**Bench stand for hand durometers**

**Who needs it, and why**
- Rubber and foam makers check hardness with a hand-held durometer. Readings change with how hard and how squarely each person presses.
- They need a hand-operated bench stand that presses the durometer the same way every time.

**Must fit**
- Shore A durometers, and type C foam durometers that call for the same load: 250 g, with a male M7 × 0.5 stem.

**Test conditions**
- Total moving mass, durometer included: 1.0 to 1.1 kg (ISO 48-4, Shore A). No hand force may reach the specimen.
- The foot meets the specimen at 3.2 mm/s or less (ASTM D2240).
- Travel of at least 14 mm, with return when released.
- At least 130 mm between durometer mounting and test surface, adjustable downwards.
- Hard, flat test surface at least 65 mm across, adjustable by at least 1° each way to suit the foot.
- Sheets can be tested 60 mm in from their edge.

**Handling and strength**
- No more than 10 N at the hand control.
- The height setting holds with 100 N pressing down on the head.
- The control survives 100 N at its grip at either end of travel.

**Size and place**
- Standing area up to 140 × 180 mm, height up to 450 mm, mass up to 6 kg without durometer.
- Indoor lab or workshop bench, with talc and damp hands. No power supply.

**Business**
- 1,000 a year, at a middle price.
- Made by our precision machine shop. There is no money for steel moulds or press tools, and one fitter assembles with hand tools.

**Design reasoning**

**Keeping the hand out of the reading**

The test force must come from mass alone. 1.0 to 1.1 kg is 9.8 to 10.8 N. If the control were geared straight to the spindle, as with a rack and pinion, the hand would add to that: at the leverage I end up with, each newton at the grip becomes 7 to 8 N on the specimen. So the control must only let the weight down, then leave it.

I put a steel weight on top of a vertical spindle, with the durometer screwed into the lower end. A lifter under the weight carries everything at rest. Pulling a lever drives the lifter down against a spring; the weight follows by gravity and stops when the foot lands, while the lifter goes on. The weight can fall 16.5 mm before it meets the arm, and the lifter travels 17 mm. With the foot set 15 mm above the specimen, the lifter ends 2 mm clear of the weight.

A finger on the lever's shaft could push on the weight directly. Its tip would slide about 2 mm fore and aft under the weight on each stroke and drag it sideways. A round lifter in its own bore keeps that rubbing inside the arm.

The lifter sits 18.5 mm behind the spindle, as close as the bores allow with 2 mm of wall left between them. Lifting off centre loads each spindle bush with 10.7 N × 18.5 / 30 = 6.6 N. At a friction of 0.1 that is 1.3 N in all, so the weight still follows. In a reading this side load is gone.

**One column, so that sheets can go in**

Two columns beside the spindle, joined by a bridge, would be stiffer, but a wide sheet would strike them before its edge got past the spindle. One column 80 mm behind the spindle leaves 70 mm to its face and still fits a base 160 mm long. When the foot lands, 10.7 N leaves the arm and the column relaxes. At Ø18.94 mm in steel, with the arm at the top, that changes the angle by about 0.0001 rad, which a reading won't show.

The arm slides on the column and is slit behind it. An M8 clamping lever draws the jaws together: 4.5 N m / (0.2 × 8 mm) gives 2.8 kN. If only half of that reaches the column on each side, at a friction of 0.1, the grip is 280 N against the 100 N asked.

**Getting the mass right**

The weight is Ø58 × 37 mm with a 9 mm bore, about 0.75 kg. Spindle, lock screw and guide pin bring the moving mass to 0.84 kg, and a 250 g durometer makes 1.09 kg. That is near the top of the band on purpose: a durometer as light as 160 g still gives 1.0 kg.

A 4 mm pin in the weight runs in a 4.7 mm hole in the arm and keeps the dial facing forward to about 1° each way. The loose hole keeps the pin from dragging. A knurled top screw clamps weight and spindle together once the dial is turned to the front.

**Lever, finger and stops**

The finger's tip is 19.5 mm from the shaft and swings 52° for the 17 mm. The ball's centre is 147 mm along the rod. The rod leans out 14°; upright, it would strike the weight when pulled down, and leaning it passes 3.5 mm clear.

The return spring gives about 18 N raised, against 11.2 N of load, and 28 N lowered. Its worst demand on the hand is 28 N × 17.6 / 143 = 3.4 N, plus friction.

With 100 N at the ball, the shaft sees 14.3 N m. The Ø8 rod takes the highest bending stress: 100 N × 138 mm / 50 mm³ = 275 MPa, against a yield strength of about 500 MPa for drawn C45. At the bottom stop the finger presses the lifter with 14.3 / 0.0176 = 810 N, on a line contact of about 900 MPa. So the C45 finger has a hardened tip, and the lifter is 42CrMo4 bought at 30 HRC, which starts to yield in such a contact at about 1,200 MPa. At the top stop a flat on the finger's heel meets the roof of its pocket, about 5.4 mm from the shaft's axis. That is 2.6 kN on 28 mm², or 94 MPa, where 6061-T6 yields at about 240 MPa.

**A table that can be squared to the foot**

Four supports would rock, so the table stands on three ball tips: a fixed rear post in a cone, and two M6 knurled screws, one in a groove and one on a flat. A sprung screw through the middle pulls it down with about 25 N. The screws move 1.5 mm down and 3.5 mm up.

The test surface is an 88 mm float glass disc, bought flat and easy to replace; a steel plate would need grinding and would mark. It stands 0.5 mm above the tray's rim, so a wide sheet touches only glass.

**What the shop makes**

The base is sand cast iron, which needs only a pattern. Solid, it would add about 1.3 kg and take the stand past 6 kg, so it is hollow below a 12 mm deck, with drafted walls and a boss for the column. Four 5.5 mm holes through its rim take screws into the bench. The arm is milled from aluminium bar; at 1,000 a year a mould isn't open to us, and its bores need machining anyway. Its upright bores are finished in one set-up so that they stay parallel. Column, spindle, weight, tray, shaft, rod and screws are turned. Column and spindle are also ground, so each has a single running diameter. The finger is milled from flat bar and broached to slip onto a square on the shaft. Steel that is handled daily is chromed against damp hands; spindle, lifter, finger and spring plug are blackened.

I buy the glass, ball knob, clamping lever, bushes, guide pin, rubber feet and fasteners.

**Putting it together**

The base gets its feet, seats and rear post first, then the levelling screws and column, then the tray and hold-down, then the glass. In the arm, the lifter goes in from above and the finger from below, and the shaft slides through both walls and the finger; one clip holds it. The return spring goes in last, behind a screwed plug, so nobody fights it while fitting the shaft. The arm slides onto the column and the weight and spindle drop in. Bushes, seats, rod and guide pin need a hand-worked arbor press; the rest takes hand tools.

**Check against the brief**

- Mount M7 × 0.5: met, 9 mm deep.
- Moving mass: met at the drawn sizes, 1.09 kg with a 250 g durometer. Only about 7 g is left, and 0.3 mm too much on the weight's diameter adds 8 g, so each weight must be trimmed on a scale. One above about 255 g goes over. Type C durometers that need a 5 kg load are not served.
- No hand force on the specimen: met, with 2 mm between lifter and weight. Spindle friction, which I expect to be under 0.2 N, is to be tested.
- 3.2 mm/s: missed. It rests with the user, who must move the ball no faster than about 23 mm/s. The lifter needs a damper that holds its descent to 3.2 mm/s at a 10 N pull but lets it rise freely; its size has to be worked out and tested, and it adds to the price.
- Travel: met, 16.5 mm. Return: met, the spring carries 1.6 times the load.
- Room under the mounting: met, 147 mm with the arm fully on the column.
- Test surface: met, 74 mm flat. Tilt: met, 1.5° fore and aft and 2.4° sideways at the least.
- Reach: met, 70 mm.
- Hand force: met, 3.4 N plus friction. The damper will add to that, up to 10 N in all at full speed.
- 100 N on the head: met by calculation.
- 100 N at the grip: met by calculation at both stops, with the base held down. But such a pull swings the arm round the column: 100 N × 60 mm = 6.0 N m, against a grip of 280 N × 9.5 mm = 2.7 N m. A stronger clamp or a key against turning has to be worked out, and a pull test is still due.
- Standing area: met, 120 × 160 mm, or 136 × 165 mm at rest with the overhanging ball and arm; pulled down, the ball reaches 32 mm ahead of the base. Height: met, 396 mm with the arm at the top. Mass: met, 5.2 kg.
- No power supply: met, it runs on hand, weight and springs.
- Talc and damp hands: not shown. A way to keep talc out of the spindle bushes and lifter bore is still to be found, and the blackened spindle, touched at each change of durometer, needs a finish that resists rust better.
- Middle price: not costed. Shop hours and bought parts, damper and ring included, must be priced before release.

Two dangers remain. On a stand that isn't screwed down, a level pull of roughly 10 N on the upright lever lifts the rear feet, and with the damper a reading at full speed will take about as much. A hasty tug can bring the stand down on the user, so it must be screwed to the bench through the four holes in its base. Four 5 × 50 mm pan-head wood screws come in the box. With the arm at the top, 100 N at the ball pulls on two of them with 100 N × 380 / 129 / 2 = 147 N each. And a loosened arm drops unless it is held, which can crack the glass or crush a finger. The column needs a clamp ring close under the arm to catch it, one more thing to set at each change of height. How the ring grips, and what keeps the user from loosening it together with the arm, has to be worked out. The model that follows has no ring, damper, firmer hold against turning, talc guard or better spindle finish yet, and all of these hold up its release.

design.py (build123d, millimetres) builds the pieces and their assembly, and ends with product, the parts list, where each made piece names the folder of its shop programs. Its other words: bodies: what moves as one, the first standing still; joins: how the copies of a body hold; joints: a tree, each at 0 in the pose drawn; after: joints that move first; holds_by: the pair that keeps a setting, or hand, or load; lifts_off: kept on by its weight, or free to be pulled out; stops: copies that meet at the end of a range; loops: pins that close a linkage; followers: pushed along until they touch; springs: their two ends; order: each copy with the way it comes from, and how far; show: about six seconds of the product at work; comes_out: pulls right out; along: threaded on before the wire is fixed; in_place: wound, tied or threaded where it sits; carries: the load of its use; yearly: how many are made in a year; spec: the ratings, loads, sizes and flows of such a product; turn: leaves its place by turning.

FILE: design.py
"""Lever test stand for Shore A and C durometers. The origin is on the floor under the spindle; the front is -y."""
from math import asin, cos, degrees, pi, radians, sin, sqrt, tan
from build123d import *

LOW = Align.CENTER, Align.CENTER, Align.MIN
HIGH = Align.CENTER, Align.CENTER, Align.MAX
DOWN = Rot(180, 0, 0)
PITCH = {3: 0.5, 4: 0.7, 5: 0.8, 6: 1, 7: 0.5, 8: 1.25, 10: 0.75}  # M7 and M10 are fine threads
RELIEF_W = 1.5  # groove between a thread and its shoulder
EDGE = 0.5  # usual chamfer
KNURL_PITCH, KNURL_DEPTH = 1.2, 0.3
PRESS, GRIP_FROM, GRIP_L, GRIP_DEPTH = 0.02, 2, 5, 0.15  # a pressed end is this tight, and has a band of fine knurl (drawn plain)

# Base
BASE_W, BASE_L, BASE_H, BASE_FRONT, BASE_CORNER = 120, 160, 30, -53, 1
BEVEL_L, BEVEL_H = 15, 14
DECK, WALL, FRONT_WALL, BOSS_D, HOLLOW_R, CAST_R, DRAFT = 12, 13, 19, 40, 10, 3, 2  # hollow underside
FOOT_D, FOOT_H, FOOT_SEAT_D, FOOT_SEAT_H, FOOT_INSET = 10, 3, 10.5, 2, 9
BASE_Y = BASE_FRONT + BASE_L / 2
BENCH_HOLE, BENCH_INSET = 5.5, 22  # for 5 mm screws into the bench, through the solid rim
BENCH_AT = [(i * (BASE_W - WALL) / 2, BASE_Y + j * (BASE_L / 2 - BENCH_INSET)) for i in (-1, 1) for j in (-1, 1)]
FEET = [(i * (BASE_W / 2 - FOOT_INSET), BASE_Y + j * (BASE_L / 2 - FOOT_INSET)) for i, j in ((-1, -1), (1, -1), (1, 1), (-1, 1))]

# Column
THROAT, COLUMN_BORE, COLUMN_L, COLUMN_EDGE = 80, 19, 241, 0.8
COLUMN_D = COLUMN_BORE - 0.06
SOCKET_H, COLUMN_M, COLUMN_TAP, M8_CLEAR, CAP_SEAT_D, CAP_SEAT_H, LOCK_WASHER_T = 15, 8, 18, 9, 15, 10.5, 2

# Table
TRAY_D, TRAY_H, RECESS_D, RIM_R, TRAY_GAP = 98, 13, 92, 0.8, 12
GLASS_D, GLASS_BEVEL_W, GLASS_BEVEL_H = 88, 7, 1
GLASS_T, UNDERLAY_T, GLASS_PROUD = 8, 1, 0.5  # a wide specimen lies on the glass, clear of the rim
TRAY_FLOOR = TRAY_H + GLASS_PROUD - GLASS_T - UNDERLAY_T
RIM_M, RIM_SCREW_L, RIM_SCREW_Z = 3, 4, 7.5
BAND_H, BAND_T, BAND_BUTT = 6, 1.5, 1  # rubber strip round the glass; the rim screws seat with their tips 0.5 into it
SUPPORT_R, SUPPORT_SPREAD = 40, 65
TIP_R, DIMPLE_D, GROOVE_L, GROOVE_ROOT, FLAT_D = 3, 5, 3, 0.1, 8  # the tray lies on the three tips with a cone, a groove and a flat
POST_AT, LEFT_AT, RIGHT_AT = [(SUPPORT_R * cos(radians(a)), SUPPORT_R * sin(radians(a))) for a in (90, 270 - SUPPORT_SPREAD, 270 + SUPPORT_SPREAD)]
GROOVE_WAY = (Vector(LEFT_AT) - Vector(POST_AT)).normalized()
GROOVE_ENDS = [Vector(LEFT_AT) + GROOVE_WAY * side * GROOVE_L / 2 for side in (-1, 1)]
TIP_Z = TRAY_GAP + DIMPLE_D / 2 - TIP_R / sin(radians(45))  # centre of the three ball tips, over the base
FLAT_DEPTH = TIP_Z + TIP_R - TRAY_GAP
WHEEL_D, WHEEL_H, WHEEL_Z, WHEEL_HUB_D, FLANGE_D, FLANGE_H = 28, 3.5, 6, 11, 18, 1.5
LEVEL_M, LEVEL_STEM, LEVEL_DOWN, LEVEL_UP, SEAT_D, SEAT_L = 6, 13, 1.5, 3.5, 10, 10
WHEEL_HUB_H = WHEEL_Z - FLANGE_H - LEVEL_DOWN
POST_M, POST_STEM, POST_FLATS, POST_HEX_H = 6, 11, 10, 6
STUD_M, STUD_L, STUD_HEAD_D, STUD_HEAD_H = 4, 40, 8.4, 2.7  # hold-down screw of ISO 7046, threaded up to its head
STUD_CLEAR, STUD_SINK, STUD_PASS = 4.5, 0.2, 8
STUD_MOUTH = STUD_M + 2 * (STUD_HEAD_H + STUD_SINK)
HOLD_D, HOLD_WIRE, HOLD_L, HOLD_FREE, HOLD_COILS, HOLD_SEAT_D, HOLD_SEAT_Z = 11, 1.2, 10.5, 14, 3, 11.5, 27
HOLD_WASHER_D, HOLD_WASHER_T, HOLD_STOP_D, HOLD_STOP_Z = 16, 1.2, 24, 19.5  # the washer ends the table's rise against a spot face

# Arm, measured from the spindle's axis at half height
ARM_W, ARM_L, ARM_H, ARM_FRONT, ARM_CORNER = 30, 140, 40, -28, 0.8
ARM_REAR = ARM_FRONT + ARM_L
GUIDE_Y, LIFTER_Y, SHAFT_Y, CLAMP_Y = -19, 18.5, 43, 101
SLIT, CLAMP_M = 4, 8
GUIDE_MOUTH = 5.7
GUIDE_HOLE, GUIDE_DEPTH = 4.7, 31
BUSH_BORE, BUSH_D, BUSH_L = 12, 14, 10  # pressed flush with the arm's faces

# Dead load
WEIGHT_D, WEIGHT_H, STROKE = 58, 37, 16.5
SPINDLE_D, SPINDLE_L = BUSH_BORE - 0.03, 70
NOSE_D, NOSE_L, NOSE_TIP_D, NOSE_TAPER = 11, 13, 9.4, 5
MOUNT_M, MOUNT_L = 7, 9  # M7 x 0.5, for the durometer's stem
SPIGOT_BORE, SPIGOT_L, LOCK_M, LOCK_L, LOCK_TAP = 9, 35, 5, 11, 11
SPIGOT_D = SPIGOT_BORE - 0.06
KNOB_D, KNOB_H, KNOB_R, KNOB_TOP, NECK_D, COLLAR_D, COLLAR_H = 20, 5, 1.2, 13, 10, 12, 3
GUIDE_D = 4
GUIDE_L, GUIDE_SOCKET = 40, 11  # dowel of ISO 8734, pressed to the floor of its socket

# Lifter and return spring
LIFTER_BORE, LIFTER_TOP_D, LIFTER_CROWN = 19, 16.5, 10
LIFTER_D = LIFTER_BORE - 0.08
LIFT, LIFTER_FLOOR = 17, -16
LIFTER_Z = LIFTER_FLOOR + LIFT
LIFTER_L = ARM_H / 2 + STROKE - LIFTER_Z
NOTCH_H, NOTCH_FLOOR = 8.3, 2.3
SPRING_Y, SPRING_BORE, SPRING_DEPTH = -3.5, 9, 32.5
SPRING_D, SPRING_WIRE, SPRING_FREE, SPRING_COILS = 8.5, 0.9, 82, 27
PLUG_M, PLUG_STEM, PLUG_RELIEF, PLUG_PIN_D, PLUG_PIN_L = 10, 3.8, 1.1, 6, 24  # the spring goes in last, on this plug's pin
PLUG_HEAD_D, PLUG_HEAD_H, PLUG_SLOT_W, PLUG_SLOT_H = 13, 2.2, 1.6, 1.2
SPRING_Z = PLUG_STEM - ARM_H / 2
SPRING_L = LIFTER_Z + SPRING_DEPTH - SPRING_Z

# Finger and its pocket
FINGER_T, FINGER_R, FINGER_END, FINGER_TIP_D, FINGER_NECK = 9.2, 19.5, 21.8, 8, 4.6
FINGER_HUB, FINGER_FILLET = 10, 3
SQUARE, SQUARE_R, SQUARE_PILOT = 9, 0.5, 9.2  # the finger is broached, and slips onto a square on the shaft
POCKET_W, POCKET_FROM, POCKET_TO, ROOF = 10, 27, 60, 13
WAIST_Y = FINGER_NECK / 2 + FINGER_FILLET
WAIST_X = FINGER_R - sqrt((FINGER_TIP_D / 2 + FINGER_FILLET) ** 2 - WAIST_Y ** 2)
HEEL_X = WAIST_X - FINGER_FILLET
FINGER_UP = degrees(asin(LIFT / 2 / FINGER_R))
SWING = 2 * FINGER_UP
LAND = LIFT / 2 - FINGER_TIP_D / 2 - LIFTER_Z  # the lifter's thickness under the finger's tip

# Operating lever
HUB_D, HUB_END_D, HUB_L, HUB_ROOT = 18, 13, 17.5, 3.5
SHAFT_BORE, TAIL_BORE, SHAFT_PLAY, JOURNAL_L, SHAFT_STEP, END_PLAY = 12, 8, 0.05, 10, 19.5, 0.2
SHAFT_D, TAIL_D, SHAFT_L = SHAFT_BORE - SHAFT_PLAY, TAIL_BORE - SHAFT_PLAY, ARM_W + 2 * END_PLAY
SHAFT_SQUARE, SQUARE_LEAD = SQUARE - SHAFT_PLAY, 1.7
CLIP_BORE, CLIP_D, CLIP_T, CLIP_MOUTH, CLIP_GROOVE_W, TAIL_END = 6, 12, 0.7, 5.3, 0.75, 2.5  # DIN 6799
ROD_D, ROD_L, ROD_AT, ROD_SPLAY = 8, 139, 9.5, 14  # pulled right down, the rod passes 3.5 from the weight
ROD_SINK, ROD_M, ROD_THREAD = 5, 6, 8  # the rod goes past the shaft's axis at its full diameter
BALL_D, BALL_H = 32, 29  # ball of DIN 319
BALL_BUSH_D, BALL_BUSH_L, BALL_THREAD = 9, 10.5, 9  # its M6 insert

# Clamping lever
CLAMP_STUD, CLAMP_CORE_D = 32, 6  # the stud takes the whole of the far jaw
CLAMP_WASHER_T, CLAMP_COLLAR_D, CLAMP_COLLAR_L, CLAMP_LEAN = 1.6, 13.5, 10, 6
CLAMP_SLEEVE_D, CLAMP_HEAD_D, CLAMP_HEAD_Z, CLAMP_TOP_D, CLAMP_TOP = 17.5, 19, 19, 16, 27
CLAMP_SCREW_D, CLAMP_SCREW_TOP, CLAMP_KEY = 10, 29.5, 4
CLAMP_REACH, CLAMP_RISE, CLAMP_GRIP_T, CLAMP_FLANK, CLAMP_TIP_W, CLAMP_PAD_L, CLAMP_PAD_T = 62, 20, 8, 1.2, 8, 11, 1.5

# Heights over the floor
BASE_Z = FOOT_H - FOOT_SEAT_H
DECK_Z = BASE_Z + BASE_H
TRAY_Z = DECK_Z + TRAY_GAP
GLASS_Z = TRAY_Z + TRAY_FLOOR + UNDERLAY_T
HOLD_Z = BASE_Z + HOLD_SEAT_Z - HOLD_L
ARM_Z = 200.5
WEIGHT_Z = ARM_Z + ARM_H / 2 + STROKE
COLUMN_TOP = DECK_Z - SOCKET_H + COLUMN_L


def straight_knurl(d, z, h):
    """The grooves of a straight knurl, as a tool to subtract."""
    with BuildPart() as grooves:
        with BuildSketch(Plane.XY.offset(z)):
            with PolarLocations(d / 2, round(pi * d / KNURL_PITCH)):
                RegularPolygon(KNURL_DEPTH, 4)
        extrude(amount=h)
    return grooves.part


def relief_d(m):
    return m - 1.4 * PITCH[m]


def threaded_stem(m, length, relief=RELIEF_W):
    """A thread that points down from a shoulder at z = 0, with its relief and lead-in."""
    with BuildPart() as stem:
        with Locations((0, 0, -relief)):
            Cylinder(m / 2, length - relief, align=HIGH)
        chamfer(stem.edges().group_by(Axis.Z)[0], (m - relief_d(m)) / 2)
        Cylinder(relief_d(m) / 2, relief, align=HIGH)
    return stem.part


def tapped_hole(m, depth):
    """A blind thread that runs down from z = 0, drilled two pitches deeper, as a tool to subtract."""
    with BuildPart() as hole:
        Cylinder(m / 2, depth, align=HIGH)
        Cylinder((m - PITCH[m]) / 2, depth + 2 * PITCH[m], align=HIGH)
    return hole.part


def base_hollow():
    """The cast hollow under the deck, which leaves a rim and the column's boss."""
    with BuildPart() as hollow:
        with BuildSketch() as mouth:
            with Locations((0, BASE_Y + (FRONT_WALL - WALL) / 2)):
                Rectangle(BASE_W - 2 * WALL, BASE_L - WALL - FRONT_WALL)
            with Locations((0, THROAT + BOSS_D / 2)):
                SlotCenterToCenter(BOSS_D, BOSS_D, rotation=90, mode=Mode.SUBTRACT)
            fillet(mouth.vertices().filter_by(lambda v: abs(v.Y - THROAT) > 1), HOLLOW_R)
        extrude(amount=BASE_H - DECK, taper=DRAFT)
        fillet(hollow.edges().group_by(Axis.Z)[-1], CAST_R)
    return hollow.part


def make_base():
    with BuildPart() as base:
        with BuildSketch(), Locations((0, BASE_Y)):
            RectangleRounded(BASE_W, BASE_L, BASE_CORNER)
        extrude(amount=BASE_H)
        split(bisect_by=Plane((0, BASE_FRONT, BASE_H - BEVEL_H), z_dir=(0, BEVEL_H, -BEVEL_L)))
        add(base_hollow(), mode=Mode.SUBTRACT)
        with Locations((0, THROAT, BASE_H)):
            Hole(COLUMN_BORE / 2, SOCKET_H)
        with Locations(Pos(0, THROAT) * DOWN):
            CounterBoreHole(M8_CLEAR / 2, CAP_SEAT_D / 2, CAP_SEAT_H)
        with Locations(DOWN):
            CounterBoreHole(STUD_PASS / 2, HOLD_SEAT_D / 2, HOLD_SEAT_Z)
            Hole(HOLD_STOP_D / 2, HOLD_STOP_Z)
        with Locations(LEFT_AT, RIGHT_AT):
            Hole(SEAT_D / 2)
        with Locations(POST_AT):
            Hole(POST_M / 2)
        with Locations(*FEET):
            Hole(FOOT_SEAT_D / 2, FOOT_SEAT_H)
        with Locations(*BENCH_AT):
            Hole(BENCH_HOLE / 2)
    return base.part


def make_column():
    with BuildPart() as column:
        Cylinder(COLUMN_D / 2, COLUMN_L, align=LOW)
        chamfer(column.edges().filter_by(GeomType.CIRCLE), COLUMN_EDGE)
        add(DOWN * tapped_hole(COLUMN_M, COLUMN_TAP), mode=Mode.SUBTRACT)
    return column.part


def make_tray():
    with BuildPart() as tray:
        Cylinder(TRAY_D / 2, TRAY_H, align=LOW)
        fillet(tray.edges().filter_by(GeomType.CIRCLE), RIM_R)
        with Locations((0, 0, TRAY_FLOOR)):
            Cylinder(RECESS_D / 2, TRAY_H, align=LOW, mode=Mode.SUBTRACT)
            CounterSinkHole(STUD_CLEAR / 2, STUD_MOUTH / 2, counter_sink_angle=90)
        with BuildSketch():
            SlotCenterPoint(LEFT_AT, GROOVE_ENDS[0], DIMPLE_D)
        extrude(amount=(DIMPLE_D - GROOVE_ROOT) / 2, taper=45, mode=Mode.SUBTRACT)
        with Locations(POST_AT):
            Cone(DIMPLE_D / 2, 0, DIMPLE_D / 2, align=LOW, mode=Mode.SUBTRACT)
        with Locations(RIGHT_AT):
            Hole(FLAT_D / 2, FLAT_DEPTH)
        with Locations(Location((0, 0, RIM_SCREW_Z), (0, 90, 0))):
            Hole(RIM_M / 2, TRAY_D)
    return tray.part


def make_glass():
    r = GLASS_D / 2
    with BuildPart() as glass:
        with BuildSketch(Plane.XZ):
            Polygon((0, 0), (r - EDGE, 0), (r, EDGE), (r, GLASS_T - GLASS_BEVEL_H), (r - GLASS_BEVEL_W, GLASS_T), (0, GLASS_T), align=None)
        revolve()
    return glass.part


def make_underlay():
    with BuildPart() as underlay:
        Cylinder(GLASS_D / 2, UNDERLAY_T, align=LOW)
    return underlay.part


def make_glass_band():
    with BuildPart() as band:
        Cylinder(GLASS_D / 2 + BAND_T, BAND_H, align=LOW)
        Hole(GLASS_D / 2)
        Box(BAND_BUTT, GLASS_D, BAND_H, align=(Align.CENTER, Align.MAX, Align.MIN), mode=Mode.SUBTRACT)
    return band.part


def make_levelling_screw():
    with BuildPart() as screw:
        Cylinder(WHEEL_D / 2, WHEEL_H, align=LOW)
        chamfer(screw.edges().filter_by(GeomType.CIRCLE), EDGE)
        Cylinder(WHEEL_HUB_D / 2, WHEEL_HUB_H, align=HIGH)
        add(Pos(0, 0, -WHEEL_HUB_H) * threaded_stem(LEVEL_M, LEVEL_STEM))
        with Locations((0, 0, TIP_Z - WHEEL_Z)):
            Cylinder(TIP_R, TIP_Z - WHEEL_Z, align=HIGH)
            Sphere(TIP_R)
        add(straight_knurl(WHEEL_D, 0, WHEEL_H), mode=Mode.SUBTRACT)
    return screw.part


def make_levelling_seat():
    with BuildPart() as seat:
        Cylinder(FLANGE_D / 2, FLANGE_H, align=LOW)
        Cylinder((SEAT_D + PRESS) / 2, SEAT_L, align=HIGH)
        chamfer(seat.edges().group_by(Axis.Z)[0] + seat.edges().group_by(Axis.Z)[-1], EDGE)
        Hole(LEVEL_M / 2)
    return seat.part


def make_rear_post():
    with BuildPart() as post:
        with BuildSketch():
            RegularPolygon(POST_FLATS / 2, 6, major_radius=False)
        extrude(amount=POST_HEX_H)
        Cone(POST_FLATS / 2 - EDGE + POST_HEX_H, POST_FLATS / 2 - EDGE, POST_HEX_H, align=LOW, mode=Mode.INTERSECT)
        add(threaded_stem(POST_M, POST_STEM))
        with Locations((0, 0, TIP_Z)):
            Cylinder(TIP_R, TIP_Z, align=HIGH)
            Sphere(TIP_R)
    return post.part


def make_hold_down_spring():
    with BuildPart() as spring:
        Cylinder(HOLD_D / 2, HOLD_L, align=LOW)
        Hole(HOLD_D / 2 - HOLD_WIRE)
    return spring.part


def make_arm():
    with BuildPart() as arm:
        with BuildSketch(), Locations((0, ARM_FRONT + ARM_L / 2)):
            RectangleRounded(ARM_W, ARM_L, ARM_CORNER)
        extrude(amount=ARM_H / 2, both=True)
        Hole(BUSH_D / 2)
        chamfer(arm.edges().group_by(Axis.Z)[0] + arm.edges().group_by(Axis.Z)[-1], EDGE)
        with Locations((0, THROAT)):
            Hole(COLUMN_BORE / 2)
            Box(SLIT, ARM_L, ARM_H, align=(Align.CENTER, Align.MIN, Align.CENTER), mode=Mode.SUBTRACT)
        with Locations((0, GUIDE_Y, ARM_H / 2)):
            CounterSinkHole(GUIDE_HOLE / 2, GUIDE_MOUTH / 2, GUIDE_DEPTH, 90)
        with Locations((0, LIFTER_Y, ARM_H / 2)):
            CounterSinkHole(LIFTER_BORE / 2, LIFTER_BORE / 2 + EDGE, ARM_H / 2 - LIFTER_FLOOR, 90)
            with Locations((0, SPRING_Y)):
                Hole(PLUG_M / 2)
        with BuildSketch(Plane.XY.offset(ROOF)), Locations((0, (POCKET_FROM + POCKET_TO) / 2)):
            SlotCenterToCenter(POCKET_TO - POCKET_FROM, POCKET_W, rotation=90)
        extrude(amount=-ARM_H, mode=Mode.SUBTRACT)
        with Locations(Plane.YZ):
            with Locations((SHAFT_Y, 0)):
                Hole(TAIL_BORE / 2)
            with Locations((SHAFT_Y, 0, ARM_W / 2)):
                CounterSinkHole(SHAFT_BORE / 2, SHAFT_BORE / 2 + EDGE, ARM_W / 2, 90)
            with Locations((CLAMP_Y, 0)):
                Hole(CLAMP_M / 2)
                Cylinder(M8_CLEAR / 2, ARM_W, align=LOW, mode=Mode.SUBTRACT)
    return arm.part


def make_bush():
    with BuildPart() as bush:
        Cylinder(BUSH_D / 2, BUSH_L, align=LOW)
        Hole(BUSH_BORE / 2)
    return bush.part


def make_spindle():
    r, nose, end = SPINDLE_D / 2, NOSE_D / 2, -SPINDLE_L
    with BuildPart() as spindle:
        with BuildSketch(Plane.XZ):
            Polygon((0, end), (NOSE_TIP_D / 2, end), (nose, end + NOSE_TAPER), (nose, end + NOSE_L - EDGE), (r, end + NOSE_L),
                    (r, 0), (SPIGOT_D / 2, 0), (SPIGOT_D / 2, SPIGOT_L), (0, SPIGOT_L), align=None)
        revolve()
        chamfer(spindle.edges().group_by(Axis.Z)[-1], EDGE)
        add(Pos(0, 0, SPIGOT_L) * tapped_hole(LOCK_M, LOCK_TAP), mode=Mode.SUBTRACT)
        add(Pos(0, 0, end) * DOWN * tapped_hole(MOUNT_M, MOUNT_L), mode=Mode.SUBTRACT)
    return spindle.part


def make_weight():
    with BuildPart() as weight:
        Cylinder(WEIGHT_D / 2, WEIGHT_H, align=LOW)
        chamfer(weight.edges().filter_by(GeomType.CIRCLE), EDGE)
        with Locations(DOWN):
            CounterSinkHole(SPIGOT_BORE / 2, SPIGOT_BORE / 2 + EDGE, counter_sink_angle=90)
        with Locations(Pos(0, GUIDE_Y) * DOWN):
            Hole((GUIDE_D - PRESS) / 2, GUIDE_SOCKET)
    return weight.part


def make_lock_screw():
    with BuildPart() as screw:
        with Locations((0, 0, KNOB_TOP)):
            Cylinder(KNOB_D / 2, KNOB_H, align=HIGH)
        Cylinder(COLLAR_D / 2, COLLAR_H, align=LOW)
        chamfer(screw.edges().filter_by(GeomType.CIRCLE).sort_by(Axis.Z)[:-1], EDGE)
        fillet(screw.edges().group_by(Axis.Z)[-1], KNOB_R)
        Cylinder(NECK_D / 2, KNOB_TOP, align=LOW)
        add(threaded_stem(LOCK_M, LOCK_L))
        add(straight_knurl(KNOB_D, KNOB_TOP - KNOB_H, KNOB_H), mode=Mode.SUBTRACT)
    return screw.part


def make_guide_pin():
    with BuildPart() as pin:
        Cylinder(GUIDE_D / 2, GUIDE_L, align=HIGH)
        chamfer(pin.edges().filter_by(GeomType.CIRCLE), EDGE)
    return pin.part


def make_lifter():
    r, waist = LIFTER_D / 2, LIFTER_L - LIFTER_CROWN
    with BuildPart() as lifter:
        with BuildSketch(Plane.XZ):
            with BuildLine():
                Polyline((LIFTER_TOP_D / 2, LIFTER_L), (0, LIFTER_L), (0, 0), (r, 0), (r, waist))
                TangentArc((r, waist), (LIFTER_TOP_D / 2, LIFTER_L), tangent=(0, 1))
            make_face()
        revolve()
        chamfer(lifter.edges().group_by(Axis.Z)[0], EDGE)
        with Locations((0, NOTCH_FLOOR, LAND)):
            Box(LIFTER_BORE, r, NOTCH_H, align=(Align.CENTER, Align.MIN, Align.MIN), mode=Mode.SUBTRACT)
        with Locations((0, SPRING_Y)):
            Hole(SPRING_BORE / 2, SPRING_DEPTH)
    return lifter.part


def make_return_spring():
    with BuildPart() as spring:
        Cylinder(SPRING_D / 2, SPRING_L, align=LOW)
        Hole(SPRING_D / 2 - SPRING_WIRE)
    return spring.part


def make_spring_plug():
    with BuildPart() as plug:
        Cylinder(PLUG_HEAD_D / 2, PLUG_HEAD_H, align=LOW)
        Cylinder(PLUG_PIN_D / 2, PLUG_STEM + PLUG_PIN_L, align=HIGH)
        chamfer(plug.edges().group_by(Axis.Z)[-1], EDGE)
        chamfer(plug.edges().group_by(Axis.Z)[0], 2 * EDGE)
        add(threaded_stem(PLUG_M, PLUG_STEM, PLUG_RELIEF))
        with Locations((0, 0, PLUG_HEAD_H)):
            Box(PLUG_HEAD_D + 1, PLUG_SLOT_W, PLUG_SLOT_H, align=HIGH, mode=Mode.SUBTRACT)
    return plug.part


def make_finger():
    with BuildPart() as finger:
        with BuildSketch():
            with Locations((-FINGER_R, 0)):
                Circle(FINGER_TIP_D / 2)
            Circle(FINGER_END, mode=Mode.INTERSECT)
            Polygon((0, WAIST_Y), (-WAIST_X, WAIST_Y), (-FINGER_R, 0), (-WAIST_X, -WAIST_Y), (0, -WAIST_Y), align=None)
            with Locations((-WAIST_X, WAIST_Y), (-WAIST_X, -WAIST_Y)):
                Circle(FINGER_FILLET, mode=Mode.SUBTRACT)
            with Locations((FINGER_HUB, 0)):
                RectangleRounded(HEEL_X + FINGER_HUB, 2 * FINGER_HUB, FINGER_FILLET, align=(Align.MAX, Align.CENTER))
            Rectangle(HEEL_X, FINGER_HUB, align=(Align.MAX, Align.MIN))
        extrude(amount=FINGER_T / 2, both=True)
        split(bisect_by=Plane.XZ.rotated((0, 0, FINGER_UP)).offset(-ROOF))  # this flat on the heel stops the lever's return against the pocket's roof
        Hole(SQUARE_PILOT / 2)
        with BuildSketch():
            RectangleRounded(SQUARE, SQUARE, SQUARE_R)
        extrude(amount=FINGER_T, both=True, mode=Mode.SUBTRACT)
    return finger.part


ROD_PLACE = Pos(0, 0, ROD_AT) * Rot(ROD_SPLAY - 90, 0, 0) * Pos(0, 0, -ROD_SINK)  # the floor of the rod's socket in the hub
FINGER_PLACE = Pos(0, 0, -SHAFT_L / 2) * Rot(0, 0, -FINGER_UP)  # the finger on the shaft


def make_lever_shaft():
    with BuildPart() as shaft:
        Cylinder(HUB_D / 2, HUB_ROOT, align=LOW)
        with Locations((0, 0, HUB_ROOT)):
            Cone(HUB_D / 2, HUB_END_D / 2, HUB_L - HUB_ROOT, align=LOW)
        chamfer(shaft.edges().group_by(Axis.Z)[-1], EDGE)
        for d, length, lead in ((SHAFT_D, SHAFT_STEP, SQUARE_LEAD), (TAIL_D, SHAFT_L + TAIL_END, EDGE)):
            Cylinder(d / 2, length, align=HIGH)
            chamfer(shaft.edges().group_by(Axis.Z)[0], lead)
        with BuildSketch(Plane.XY.offset(-JOURNAL_L)):
            Circle(SHAFT_D)
            Rectangle(SHAFT_SQUARE, SHAFT_SQUARE, rotation=-FINGER_UP, mode=Mode.SUBTRACT)
        extrude(amount=JOURNAL_L - SHAFT_STEP, mode=Mode.SUBTRACT)
        with BuildSketch(Plane.XY.offset(-SHAFT_L)):
            Circle(TAIL_D)
            Circle(CLIP_BORE / 2, mode=Mode.SUBTRACT)
        extrude(amount=-CLIP_GROOVE_W, mode=Mode.SUBTRACT)
        with Locations(ROD_PLACE):
            Cylinder((ROD_D - PRESS) / 2, HUB_D, align=LOW, mode=Mode.SUBTRACT)
    return shaft.part


def make_shaft_clip():
    with BuildPart() as clip:
        add(make_washer(CLIP_BORE, CLIP_D, CLIP_T))
        Box(CLIP_D, CLIP_MOUTH, CLIP_T, align=(Align.MAX, Align.CENTER, Align.MIN), mode=Mode.SUBTRACT)
    return clip.part


def make_lever_rod():
    with BuildPart() as rod:
        Cylinder(ROD_D / 2, ROD_L, align=LOW)
        chamfer(rod.edges().group_by(Axis.Z)[0], EDGE)
        add(Pos(0, 0, ROD_L) * DOWN * threaded_stem(ROD_M, ROD_THREAD))
    return rod.part


def make_ball_knob():
    with BuildPart() as ball:
        with Locations((0, 0, BALL_H - BALL_D / 2)):
            Sphere(BALL_D / 2)
        split(bisect_by=Plane.XY)
        Hole(ROD_M / 2, BALL_THREAD)
        add(make_ball_insert(), mode=Mode.SUBTRACT)
    return ball.part


def make_ball_insert():
    with BuildPart() as insert:
        Cylinder(BALL_BUSH_D / 2 - EDGE, BALL_BUSH_L, align=LOW)
        with Locations((0, 0, 0), (0, 0, 2 * BALL_BUSH_L / 3)):  # the groove between these collars anchors it in the ball
            Cylinder(BALL_BUSH_D / 2, BALL_BUSH_L / 3, align=LOW)
        Hole(ROD_M / 2, BALL_THREAD)
    return insert.part


def make_clamp_stud():
    with BuildPart() as stud:
        Cylinder(CLAMP_M / 2, CLAMP_STUD, align=HIGH)
        Cylinder(CLAMP_COLLAR_D / 2, CLAMP_HEAD_Z, align=LOW)  # its toothed end lies in the handle
        Cylinder(CLAMP_CORE_D / 2, CLAMP_TOP, align=LOW)
        with Locations((0, 0, CLAMP_SCREW_TOP)):
            Cylinder(CLAMP_SCREW_D / 2, CLAMP_SCREW_D / 2, align=HIGH)
        chamfer(stud.edges().group_by(Axis.Z)[0] + stud.edges().group_by(Axis.Z)[-1], EDGE)
        with BuildSketch(Plane.XY.offset(CLAMP_SCREW_TOP)):
            RegularPolygon(CLAMP_KEY / 2, 6, major_radius=False)
        extrude(amount=-CLAMP_KEY, mode=Mode.SUBTRACT)
    return stud.part


def make_clamp_handle():
    root, neck = (0, CLAMP_SLEEVE_D), (CLAMP_REACH - CLAMP_PAD_L, CLAMP_TIP_W)
    with BuildPart() as handle:
        for ends, thickness in (((root, neck), CLAMP_GRIP_T), ((neck, (CLAMP_REACH, CLAMP_TIP_W)), CLAMP_GRIP_T + CLAMP_PAD_T)):
            for y, width in ends:
                back = CLAMP_TOP - 1 + y * tan(radians(CLAMP_RISE))
                with BuildSketch(Plane.XZ.offset(-y)):
                    Polygon((-width / 2, back - thickness), (width / 2, back - thickness), (width / 2 - CLAMP_FLANK, back), (CLAMP_FLANK - width / 2, back), align=None)
            loft()
        fillet(handle.edges().group_by(Axis.Y)[-1], CLAMP_PAD_T)
        with BuildSketch(Plane.XZ):
            Polygon((0, CLAMP_COLLAR_L), (CLAMP_SLEEVE_D / 2, CLAMP_COLLAR_L), (CLAMP_SLEEVE_D / 2, CLAMP_HEAD_Z - 1), (CLAMP_HEAD_D / 2, CLAMP_HEAD_Z),
                    (CLAMP_TOP_D / 2, CLAMP_TOP - 1), (CLAMP_TOP_D / 2 - 1, CLAMP_TOP), (0, CLAMP_TOP), align=None)
        revolve()
        Cylinder(CLAMP_COLLAR_D / 2, CLAMP_HEAD_Z, align=LOW, mode=Mode.SUBTRACT)
        with Locations((0, 0, CLAMP_SCREW_TOP)):
            CounterBoreHole(CLAMP_CORE_D / 2, CLAMP_SCREW_D / 2 + 0.2, CLAMP_SCREW_D / 2)
    return handle.part


def make_washer(bore, d, t):
    with BuildPart() as washer:
        Cylinder(d / 2, t, align=LOW)
        Hole(bore / 2)
    return washer.part


def make_lock_washer():
    with BuildPart() as washer:
        add(make_washer(8.1, 12.7, LOCK_WASHER_T))  # DIN 7980, M8
        Box(0.4, COLUMN_M, LOCK_WASHER_T, align=(Align.CENTER, Align.MIN, Align.MIN), mode=Mode.SUBTRACT)
    return washer.part


def make_nut(m, flats, h, collar=0):
    with BuildPart() as nut:
        with BuildSketch():
            RegularPolygon(flats / 2, 6, major_radius=False)
        extrude(amount=h)
        Cylinder(flats / 2 - 0.2, h + collar, align=LOW)
        Hole(m / 2)
    return nut.part


def make_socket_screw(m, length, head_d, head_h, key, rounding):
    with BuildPart() as screw:
        Cylinder(head_d / 2, head_h, align=LOW)
        fillet(screw.edges().group_by(Axis.Z)[-1], rounding)
        Cylinder(m / 2, length, align=HIGH)
        with BuildSketch(Plane.XY.offset(head_h)):
            RegularPolygon(key / 2, 6, major_radius=False)
        extrude(amount=-0.55 * head_h, mode=Mode.SUBTRACT)
    return screw.part


def make_hold_down_screw():
    with BuildPart() as screw:
        Cone(STUD_M / 2, STUD_M / 2 + STUD_HEAD_H, STUD_HEAD_H, align=HIGH)
        Cylinder(STUD_HEAD_D / 2, STUD_HEAD_H, align=HIGH, mode=Mode.INTERSECT)
        Cylinder(STUD_M / 2, STUD_L, align=HIGH)
        with PolarLocations(0, 2, angular_range=180):
            Box(4.4, 0.9, 1.8, align=HIGH, mode=Mode.SUBTRACT)
    return screw.part


def make_rim_screw():
    with BuildPart() as screw:
        Cylinder(2.8, 2.4, align=LOW)  # ISO 7045, M3
        fillet(screw.edges().group_by(Axis.Z)[-1], 1.3)
        Cylinder(RIM_M / 2, RIM_SCREW_L, align=HIGH)
        with Locations((0, 0, 1)), PolarLocations(0, 2, angular_range=180):
            Box(3, 0.7, 2, align=LOW, mode=Mode.SUBTRACT)
    return screw.part


def make_foot():
    with BuildPart() as foot:
        Cone(0.42 * FOOT_D, FOOT_D / 2, FOOT_H, align=HIGH)
    return foot.part


if __name__ == "__main__":
    across = Plane.YZ.location
    on_shaft = Pos(SHAFT_L / 2, SHAFT_Y, ARM_Z) * across
    on_ball = on_shaft * ROD_PLACE * Pos(0, 0, ROD_L)
    on_clamp = Pos(ARM_W / 2 + CLAMP_WASHER_T, CLAMP_Y, ARM_Z) * across * Rot(0, 0, -CLAMP_LEAN)
    on_rim = [Pos(side * TRAY_D / 2, 0, TRAY_Z + RIM_SCREW_Z) * Rot(0, 90 * side, 0) for side in (1, -1)]
    assembly = Compound(children=[
        Pos(0, 0, BASE_Z) * make_base(),  # Base-1
        *[Pos(x, y, FOOT_H) * make_foot() for x, y in FEET],  # Foot
        Pos(0, THROAT, DECK_Z - SOCKET_H) * make_column(),  # Column-1
        Pos(0, THROAT, BASE_Z + CAP_SEAT_H) * DOWN * make_lock_washer(),  # Lock washer-1
        Pos(0, THROAT, BASE_Z + CAP_SEAT_H - LOCK_WASHER_T) * DOWN * make_socket_screw(COLUMN_M, 20, 13, 8, 6, 0.7),  # Column screw-1
        *[Pos(*at, DECK_Z) * make_levelling_seat() for at in (LEFT_AT, RIGHT_AT)],  # Levelling seat
        *[Pos(*at, DECK_Z + WHEEL_Z) * make_levelling_screw() for at in (LEFT_AT, RIGHT_AT)],  # Levelling screw
        Pos(*POST_AT, DECK_Z) * make_rear_post(),  # Rear post-1
        Pos(0, 0, TRAY_Z) * make_tray(),  # Tray-1
        Pos(0, 0, TRAY_Z + TRAY_FLOOR - STUD_SINK) * make_hold_down_screw(),  # Hold-down screw-1
        Pos(0, 0, TRAY_Z) * DOWN * make_nut(STUD_M, 7, 3.2),  # Tray nut-1
        Pos(0, 0, HOLD_Z) * make_hold_down_spring(),  # Hold-down spring-1
        Pos(0, 0, HOLD_Z) * DOWN * make_washer(4.3, HOLD_WASHER_D, HOLD_WASHER_T),  # Hold-down washer-1
        Pos(0, 0, HOLD_Z - HOLD_WASHER_T) * DOWN * make_nut(STUD_M, 7, 3.2, 1.8),  # Hold-down nut-1
        Pos(0, 0, TRAY_Z + TRAY_FLOOR) * make_underlay(),  # Underlay-1
        Pos(0, 0, GLASS_Z) * make_glass(),  # Glass-1
        Pos(0, 0, GLASS_Z) * make_glass_band(),  # Glass band-1
        *[at * make_rim_screw() for at in on_rim],  # Rim screw
        Pos(0, 0, ARM_Z) * make_arm(),  # Arm-1
        *[Pos(0, 0, ARM_Z + side * (ARM_H - BUSH_L) / 2 - BUSH_L / 2) * make_bush() for side in (-1, 1)],  # Bush
        on_clamp * DOWN * make_washer(8.4, 16, CLAMP_WASHER_T),  # Clamp washer-1
        on_clamp * make_clamp_stud(),  # Clamp stud-1
        on_clamp * make_clamp_handle(),  # Clamp handle-1
        Pos(0, LIFTER_Y + SPRING_Y, ARM_Z + SPRING_Z) * make_return_spring(),  # Return spring-1
        Pos(0, LIFTER_Y + SPRING_Y, ARM_Z - ARM_H / 2) * DOWN * make_spring_plug(),  # Spring plug-1
        Pos(0, LIFTER_Y, ARM_Z + LIFTER_Z) * make_lifter(),  # Lifter-1
        on_shaft * make_lever_shaft(),  # Lever shaft-1
        on_shaft * FINGER_PLACE * make_finger(),  # Finger-1
        on_shaft * Pos(0, 0, -SHAFT_L) * DOWN * make_shaft_clip(),  # Shaft clip-1
        on_shaft * ROD_PLACE * make_lever_rod(),  # Lever rod-1
        on_ball * make_ball_insert(),  # Ball insert-1
        on_ball * make_ball_knob(),  # Ball knob-1
        Pos(0, 0, WEIGHT_Z) * make_spindle(),  # Spindle-1
        Pos(0, 0, WEIGHT_Z) * make_weight(),  # Weight-1
        Pos(0, GUIDE_Y, WEIGHT_Z + GUIDE_SOCKET) * make_guide_pin(),  # Guide pin-1
        Pos(0, 0, WEIGHT_Z + WEIGHT_H) * make_lock_screw(),  # Lock screw-1
    ])


def thread(male, d, start, end):
    """A thread between two points, or between two heights on the piece's axis."""
    start, end = [list(p) if isinstance(p, (tuple, Vector)) else [0, 0, p] for p in (start, end)]
    return {"male": male, "d": d, "pitch": PITCH[d], "from": start, "to": end}


def made(folder, material, finish, *threads):
    return {"folder": folder, "material": material, "finish": finish, "threads": list(threads)}


def put(*copies, way=(0, 0, 1), travel=40):
    return {"put": list(copies), "from": list(way), "travel": travel}


STEEL, BELOW, RIGHT, LEFT = "free-cutting steel 11SMnPb30", (0, 0, -1), (1, 0, 0), (-1, 0, 0)
ROD_WAY = Vector(sin(radians(ROD_SPLAY)), 0, cos(radians(ROD_SPLAY)))
CLAMP_LEVER = "adjustable clamping lever M8 x 32, lever 62 mm, zinc"
BALL_KNOB = "ball knob with brass insert 32 mm, M6, black"
LEVEL_RANGE = [360 * travel / PITCH[LEVEL_M] for travel in (-LEVEL_DOWN, LEVEL_UP)]  # with both at the top, the hold-down washer is on its stop
NOSE_ROOM = WEIGHT_Z - SPINDLE_L - GLASS_Z - GLASS_T

product = {
    "name": "Durometer test stand",
    "yearly": 1000,
    "pieces": {
        "Base": made("base", "cast iron", "#262626 paint", thread(False, POST_M, (*POST_AT, BASE_H), (*POST_AT, BASE_H - DECK))),
        "Column": made("column", "steel C45", "chrome", thread(False, COLUMN_M, 0, COLUMN_TAP)),
        "Levelling seat": made("levelling_seat", "brass C360", "brass", thread(False, LEVEL_M, FLANGE_H, -SEAT_L)),
        "Levelling screw": made("levelling_screw", STEEL, "chrome", thread(True, LEVEL_M, -WHEEL_HUB_H, -WHEEL_HUB_H - LEVEL_STEM)),
        "Rear post": made("rear_post", STEEL, "zinc steel", thread(True, POST_M, 0, -POST_STEM)),
        "Tray": made("tray", STEEL, "chrome", *[thread(False, RIM_M, (s * TRAY_D / 2, 0, RIM_SCREW_Z), (s * RECESS_D / 2, 0, RIM_SCREW_Z)) for s in (1, -1)]),
        "Hold-down spring": made("hold_down_spring", "spring steel", "steel"),
        "Underlay": made("underlay", "PVC", "#74404a plastic"),
        "Arm": made("arm", "aluminium 6061-T6", "black anodised", thread(False, CLAMP_M, (-SLIT / 2, CLAMP_Y, 0), (-ARM_W / 2, CLAMP_Y, 0)),
                    thread(False, PLUG_M, (0, LIFTER_Y + SPRING_Y, -ARM_H / 2), (0, LIFTER_Y + SPRING_Y, LIFTER_FLOOR))),
        "Return spring": made("return_spring", "spring steel", "steel"),
        "Spring plug": made("spring_plug", STEEL, "blackened steel", thread(True, PLUG_M, 0, -PLUG_STEM)),
        "Lifter": made("lifter", "alloy steel 42CrMo4", "blackened steel"),
        "Finger": made("finger", "steel C45", "blackened steel"),
        "Lever shaft": made("lever_shaft", STEEL, "chrome"),
        "Lever rod": made("lever_rod", "steel C45", "chrome", thread(True, ROD_M, ROD_L, ROD_L + ROD_THREAD)),
        "Spindle": made("spindle", STEEL, "blackened steel", thread(False, LOCK_M, SPIGOT_L, SPIGOT_L - LOCK_TAP),
                        thread(False, MOUNT_M, -SPINDLE_L, MOUNT_L - SPINDLE_L)),
        "Weight": made("weight", STEEL, "chrome"),
        "Lock screw": made("lock_screw", STEEL, "chrome", thread(True, LOCK_M, 0, -LOCK_L)),
        "Glass": {"bought": "float glass disc 88 x 8, bevelled, edges ground", "material": "glass", "finish": "clear", "grams": 119},
        "Glass band": {"bought": "self-adhesive rubber strip 6 x 1.5, 280 long", "material": "rubber EPDM", "finish": "black rubber", "grams": 3},
        "Clamp stud": {"bought": CLAMP_LEVER, "material": "mild steel", "finish": "blackened steel", "grams": 35, "threads": [thread(True, CLAMP_M, 0, -CLAMP_STUD)]},
        "Clamp handle": {"bought": CLAMP_LEVER, "material": "zinc die casting", "finish": "black paint", "grams": 45},
        "Ball insert": {"bought": BALL_KNOB, "material": "brass", "finish": "brass", "grams": 3, "threads": [thread(False, ROD_M, 0, BALL_THREAD)]},
        "Ball knob": {"bought": BALL_KNOB, "material": "phenolic plastic", "finish": "polished black plastic", "grams": 22.7},
        "Bush": {"bought": "wrapped composite bush 12 x 14 x 10", "material": "mild steel strip with sintered bronze and PTFE lining", "finish": "tin-plated steel", "grams": 3.06},
        "Guide pin": {"bought": "hardened dowel pin 4 m6 x 40, steel, ISO 8734", "material": "hardened steel, 60 HRC", "finish": "blackened steel", "grams": 3.9},
        "Hold-down screw": {"bought": "countersunk screw with cross recess ISO 7046 M4 x 40, fully threaded", "material": "mild steel", "finish": "zinc steel", "grams": 3.4,
                            "threads": [thread(True, STUD_M, -STUD_HEAD_H, -STUD_L)]},
        "Hold-down washer": {"bought": "large or penny washer M4, 16 x 1.2, zinc steel", "material": "mild steel", "finish": "zinc steel", "grams": 1.76},
        "Lock washer": {"bought": "spring lock washer M8, DIN 7980, square section, 8.1 x 12.7 x 2", "material": "zinc steel", "finish": "zinc steel", "grams": 1},
        "Foot": {"bought": "FOOT 10x3"},
        "Column screw": {"bought": "ISO4762 M8x20"},
        "Tray nut": {"bought": "ISO4032 M4"},
        "Hold-down nut": {"bought": "ISO10511 M4"},
        "Rim screw": {"bought": "ISO7045 M3x4", "finish": "nickel"},
        "Clamp washer": {"bought": "ISO7089 M8"},
        "Shaft clip": {"bought": "DIN6799 6"},
    },
    "bodies": {
        "frame": ["Base-1"],
        "left adjuster": ["Levelling screw-1"],
        "right adjuster": ["Levelling screw-2"],
        "table": ["Tray-1", "Hold-down screw-1", "Tray nut-1", "Hold-down washer-1", "Hold-down nut-1", "Underlay-1", "Glass-1",
                  "Glass band-1", "Rim screw-1", "Rim screw-2"],
        "arm": ["Arm-1", "Bush-1", "Bush-2", "Spring plug-1", "Clamp washer-1"],
        "clamp": ["Clamp stud-1", "Clamp handle-1"],  # pulled off its teeth, the handle turns alone
        "lever": ["Lever shaft-1", "Finger-1", "Shaft clip-1", "Lever rod-1", "Ball insert-1", "Ball knob-1"],
        "lifter": ["Lifter-1", "Return spring-1"],  # only the spring's top moves with the lifter; its foot stays in the arm
        "load": ["Weight-1", "Guide pin-1"],
        "spindle": ["Spindle-1"],
        "lock": ["Lock screw-1"],
    },
    "joins": [
        *[[f"Foot-{n}", "Base-1", "glue"] for n in (1, 2, 3, 4)],
        *[[f"Bush-{n}", "Arm-1", "press"] for n in (1, 2)],
        ["Glass band-1", "Glass-1", "glue"],  # self-adhesive
        ["Underlay-1", "Tray-1", "glue"],
        *[[f"Levelling seat-{n}", "Base-1", "press"] for n in (1, 2)],  # knurled
        ["Lever rod-1", "Lever shaft-1", "press"],  # knurled
        ["Guide pin-1", "Weight-1", "press"],
        ["Ball insert-1", "Lever rod-1", "glue"],  # thread locker
    ],
    "joints": [
        {"name": "height", "type": "turn-slide", "on": "frame", "moves": "arm", "at": [0, THROAT, ARM_Z], "axis": [0, 0, 1],
         "range": {"slide": [-NOSE_ROOM, COLUMN_TOP - ARM_Z + ARM_H / 2], "turn": [-180, 180]}, "after": {"clamp": 90}, "comes_out": True, "holds_by": ["Arm-1", "Column-1"]},
        {"name": "clamp", "type": "screw", "on": "arm", "moves": "clamp", "at": [0, CLAMP_Y, ARM_Z], "axis": [1, 0, 0], "pitch": PITCH[CLAMP_M], "range": [0, 11 * 360], "comes_out": True},
        {"name": "lever", "type": "hinge", "on": "arm", "moves": "lever", "at": [0, SHAFT_Y, ARM_Z], "axis": [1, 0, 0], "range": [0, SWING]},
        {"name": "lifter", "type": "slide", "on": "arm", "moves": "lifter", "at": [0, LIFTER_Y, ARM_Z], "axis": [0, 0, 1], "range": [-LIFT, 0]},
        {"name": "stroke", "type": "slide", "on": "arm", "moves": "load", "at": [0, 0, ARM_Z], "axis": [0, 0, 1], "range": [-STROKE, 0], "lifts_off": True},
        {"name": "swivel", "type": "hinge", "on": "load", "moves": "spindle", "at": [0, 0, WEIGHT_Z], "axis": [0, 0, 1], "after": {"lock": 90}, "holds_by": ["Lock screw-1", "Weight-1"]},
        {"name": "lock", "type": "screw", "on": "spindle", "moves": "lock", "at": [0, 0, WEIGHT_Z], "axis": [0, 0, 1], "pitch": PITCH[LOCK_M], "range": [0, 12 * 360], "comes_out": True},
        {"name": "level left", "type": "screw", "on": "frame", "moves": "left adjuster", "at": [*LEFT_AT, DECK_Z], "axis": [0, 0, 1], "pitch": PITCH[LEVEL_M], "range": LEVEL_RANGE},
        {"name": "level right", "type": "screw", "on": "frame", "moves": "right adjuster", "at": [*RIGHT_AT, DECK_Z], "axis": [0, 0, 1], "pitch": PITCH[LEVEL_M], "range": LEVEL_RANGE},
        {"name": "table", "type": "ball", "on": "frame", "moves": "table", "at": [*POST_AT, DECK_Z + TIP_Z], "axis": list(GROOVE_WAY),
         "range": {"tilt": [-4, 4], "lean": [-0.1, 0.1], "turn": [-4, 4]}},  # in its groove it swivels (lean) by no more than the screw's play
    ],
    "stops": [
        {"joint": "lever", "at": 0, "between": ["Finger-1", "Arm-1"]},
        {"joint": "lever", "at": SWING, "between": ["Lifter-1", "Arm-1"]},
        {"joint": "lifter", "at": -LIFT, "between": ["Lifter-1", "Arm-1"]},
        {"joint": "stroke", "at": -STROKE, "between": ["Weight-1", "Arm-1"]},
        {"joint": "level left", "at": LEVEL_RANGE[0], "between": ["Levelling screw-1", "Levelling seat-1"]},
        {"joint": "level right", "at": LEVEL_RANGE[0], "between": ["Levelling screw-2", "Levelling seat-2"]},
    ],
    "loops": [{"between": ["lifter", "lever"], "type": "slot", "at": [0, SHAFT_Y - FINGER_R * cos(radians(FINGER_UP)), ARM_Z + LIFT / 2], "axis": [1, 0, 0], "along": [0, 1, 0]}],
    "followers": [
        {"joint": "stroke", "between": ["Weight-1", "Lifter-1"], "toward": -1},
        {"joint": "table.tilt", "between": ["Tray-1", "Levelling screw-1"], "toward": -1},
        {"joint": "table.turn", "between": ["Tray-1", "Levelling screw-2"], "toward": -1},
    ],
    "springs": [
        {"copy": "Return spring-1", "from": ["arm", [0, LIFTER_Y + SPRING_Y, ARM_Z + SPRING_Z]],
         "to": ["lifter", [0, LIFTER_Y + SPRING_Y, ARM_Z + LIFTER_Z + SPRING_DEPTH]]},
        {"copy": "Hold-down spring-1", "from": ["frame", [0, 0, BASE_Z + HOLD_SEAT_Z]], "to": ["table", [0, 0, HOLD_Z]]},
    ],
    "order": [
        put("Base-1"),
        put("Foot-1", "Foot-2", "Foot-3", "Foot-4", way=BELOW),
        put("Levelling seat-1", "Levelling seat-2", "Rear post-1"),
        put("Levelling screw-1", "Levelling screw-2", "Column-1"),
        put("Lock washer-1", way=BELOW),
        put("Column screw-1", way=BELOW),
        {"group": "table", "steps": [put("Tray-1"), put("Hold-down screw-1", travel=50), put("Tray nut-1", way=BELOW)]},
        put("@table", travel=50),
        put("Hold-down spring-1", way=BELOW),
        put("Hold-down washer-1", way=BELOW),
        put("Hold-down nut-1", way=BELOW),
        put("Underlay-1"),
        {"group": "pane", "steps": [put("Glass-1"), {"put": ["Glass band-1"], "in_place": "wound"}]},
        put("@pane"),
        put("Rim screw-1", way=RIGHT),
        put("Rim screw-2", way=LEFT),
        {"group": "handle", "steps": [put("Lever shaft-1"), put("Lever rod-1", way=ROD_WAY), put("Ball insert-1", "Ball knob-1", way=ROD_WAY)]},
        {"group": "head", "steps": [
            put("Arm-1"),
            put("Bush-1", way=BELOW),
            put("Bush-2", "Lifter-1"),
            {"put": ["Finger-1"], "path": [[0, 6.5, 0], [0, 0, -40]]},  # its heel on the pocket's roof and its tip in the notch line it up for the shaft
            put("@handle", way=RIGHT),
            put("Shaft clip-1", way=(0, 1, 0)),
            put("Return spring-1", way=BELOW, travel=60),
            put("Spring plug-1", way=BELOW),
        ]},
        put("@head", travel=90),
        put("Clamp washer-1", way=RIGHT),
        put("Clamp stud-1", "Clamp handle-1", way=RIGHT),
        {"group": "load", "steps": [put("Weight-1"), put("Guide pin-1", "Spindle-1", way=BELOW), put("Lock screw-1")]},
        put("@load", travel=80),
    ],
    "show": [
        {"move": {"clamp": 90}, "seconds": 0.6},
        {"move": {"height.slide": -40}, "seconds": 1},
        {"move": {"clamp": 0}, "seconds": 0.6},
        {"move": {"lever": SWING}, "seconds": 2},
        {"move": {"lever": 0}, "seconds": 1.5},
    ],
    "carries": [{"on": ["Spindle-1"], "newtons": 2.5}, {"on": ["Glass-1"], "newtons": 20}],  # the durometer; a specimen under test
    "spec": {
        "mates": [["Spindle-1", "M7x0.5"]],
        "work": [{"drive": "lever", "by": "hand", "out": "stroke", "travel": STROKE}],
        "loads": [{"on": "Arm-1", "newtons": 100, "way": [0, 0, -1], "at": [0, ARM_FRONT, ARM_Z + ARM_H / 2]}, {"joint": "lever", "newtons": 100}],
    },
}
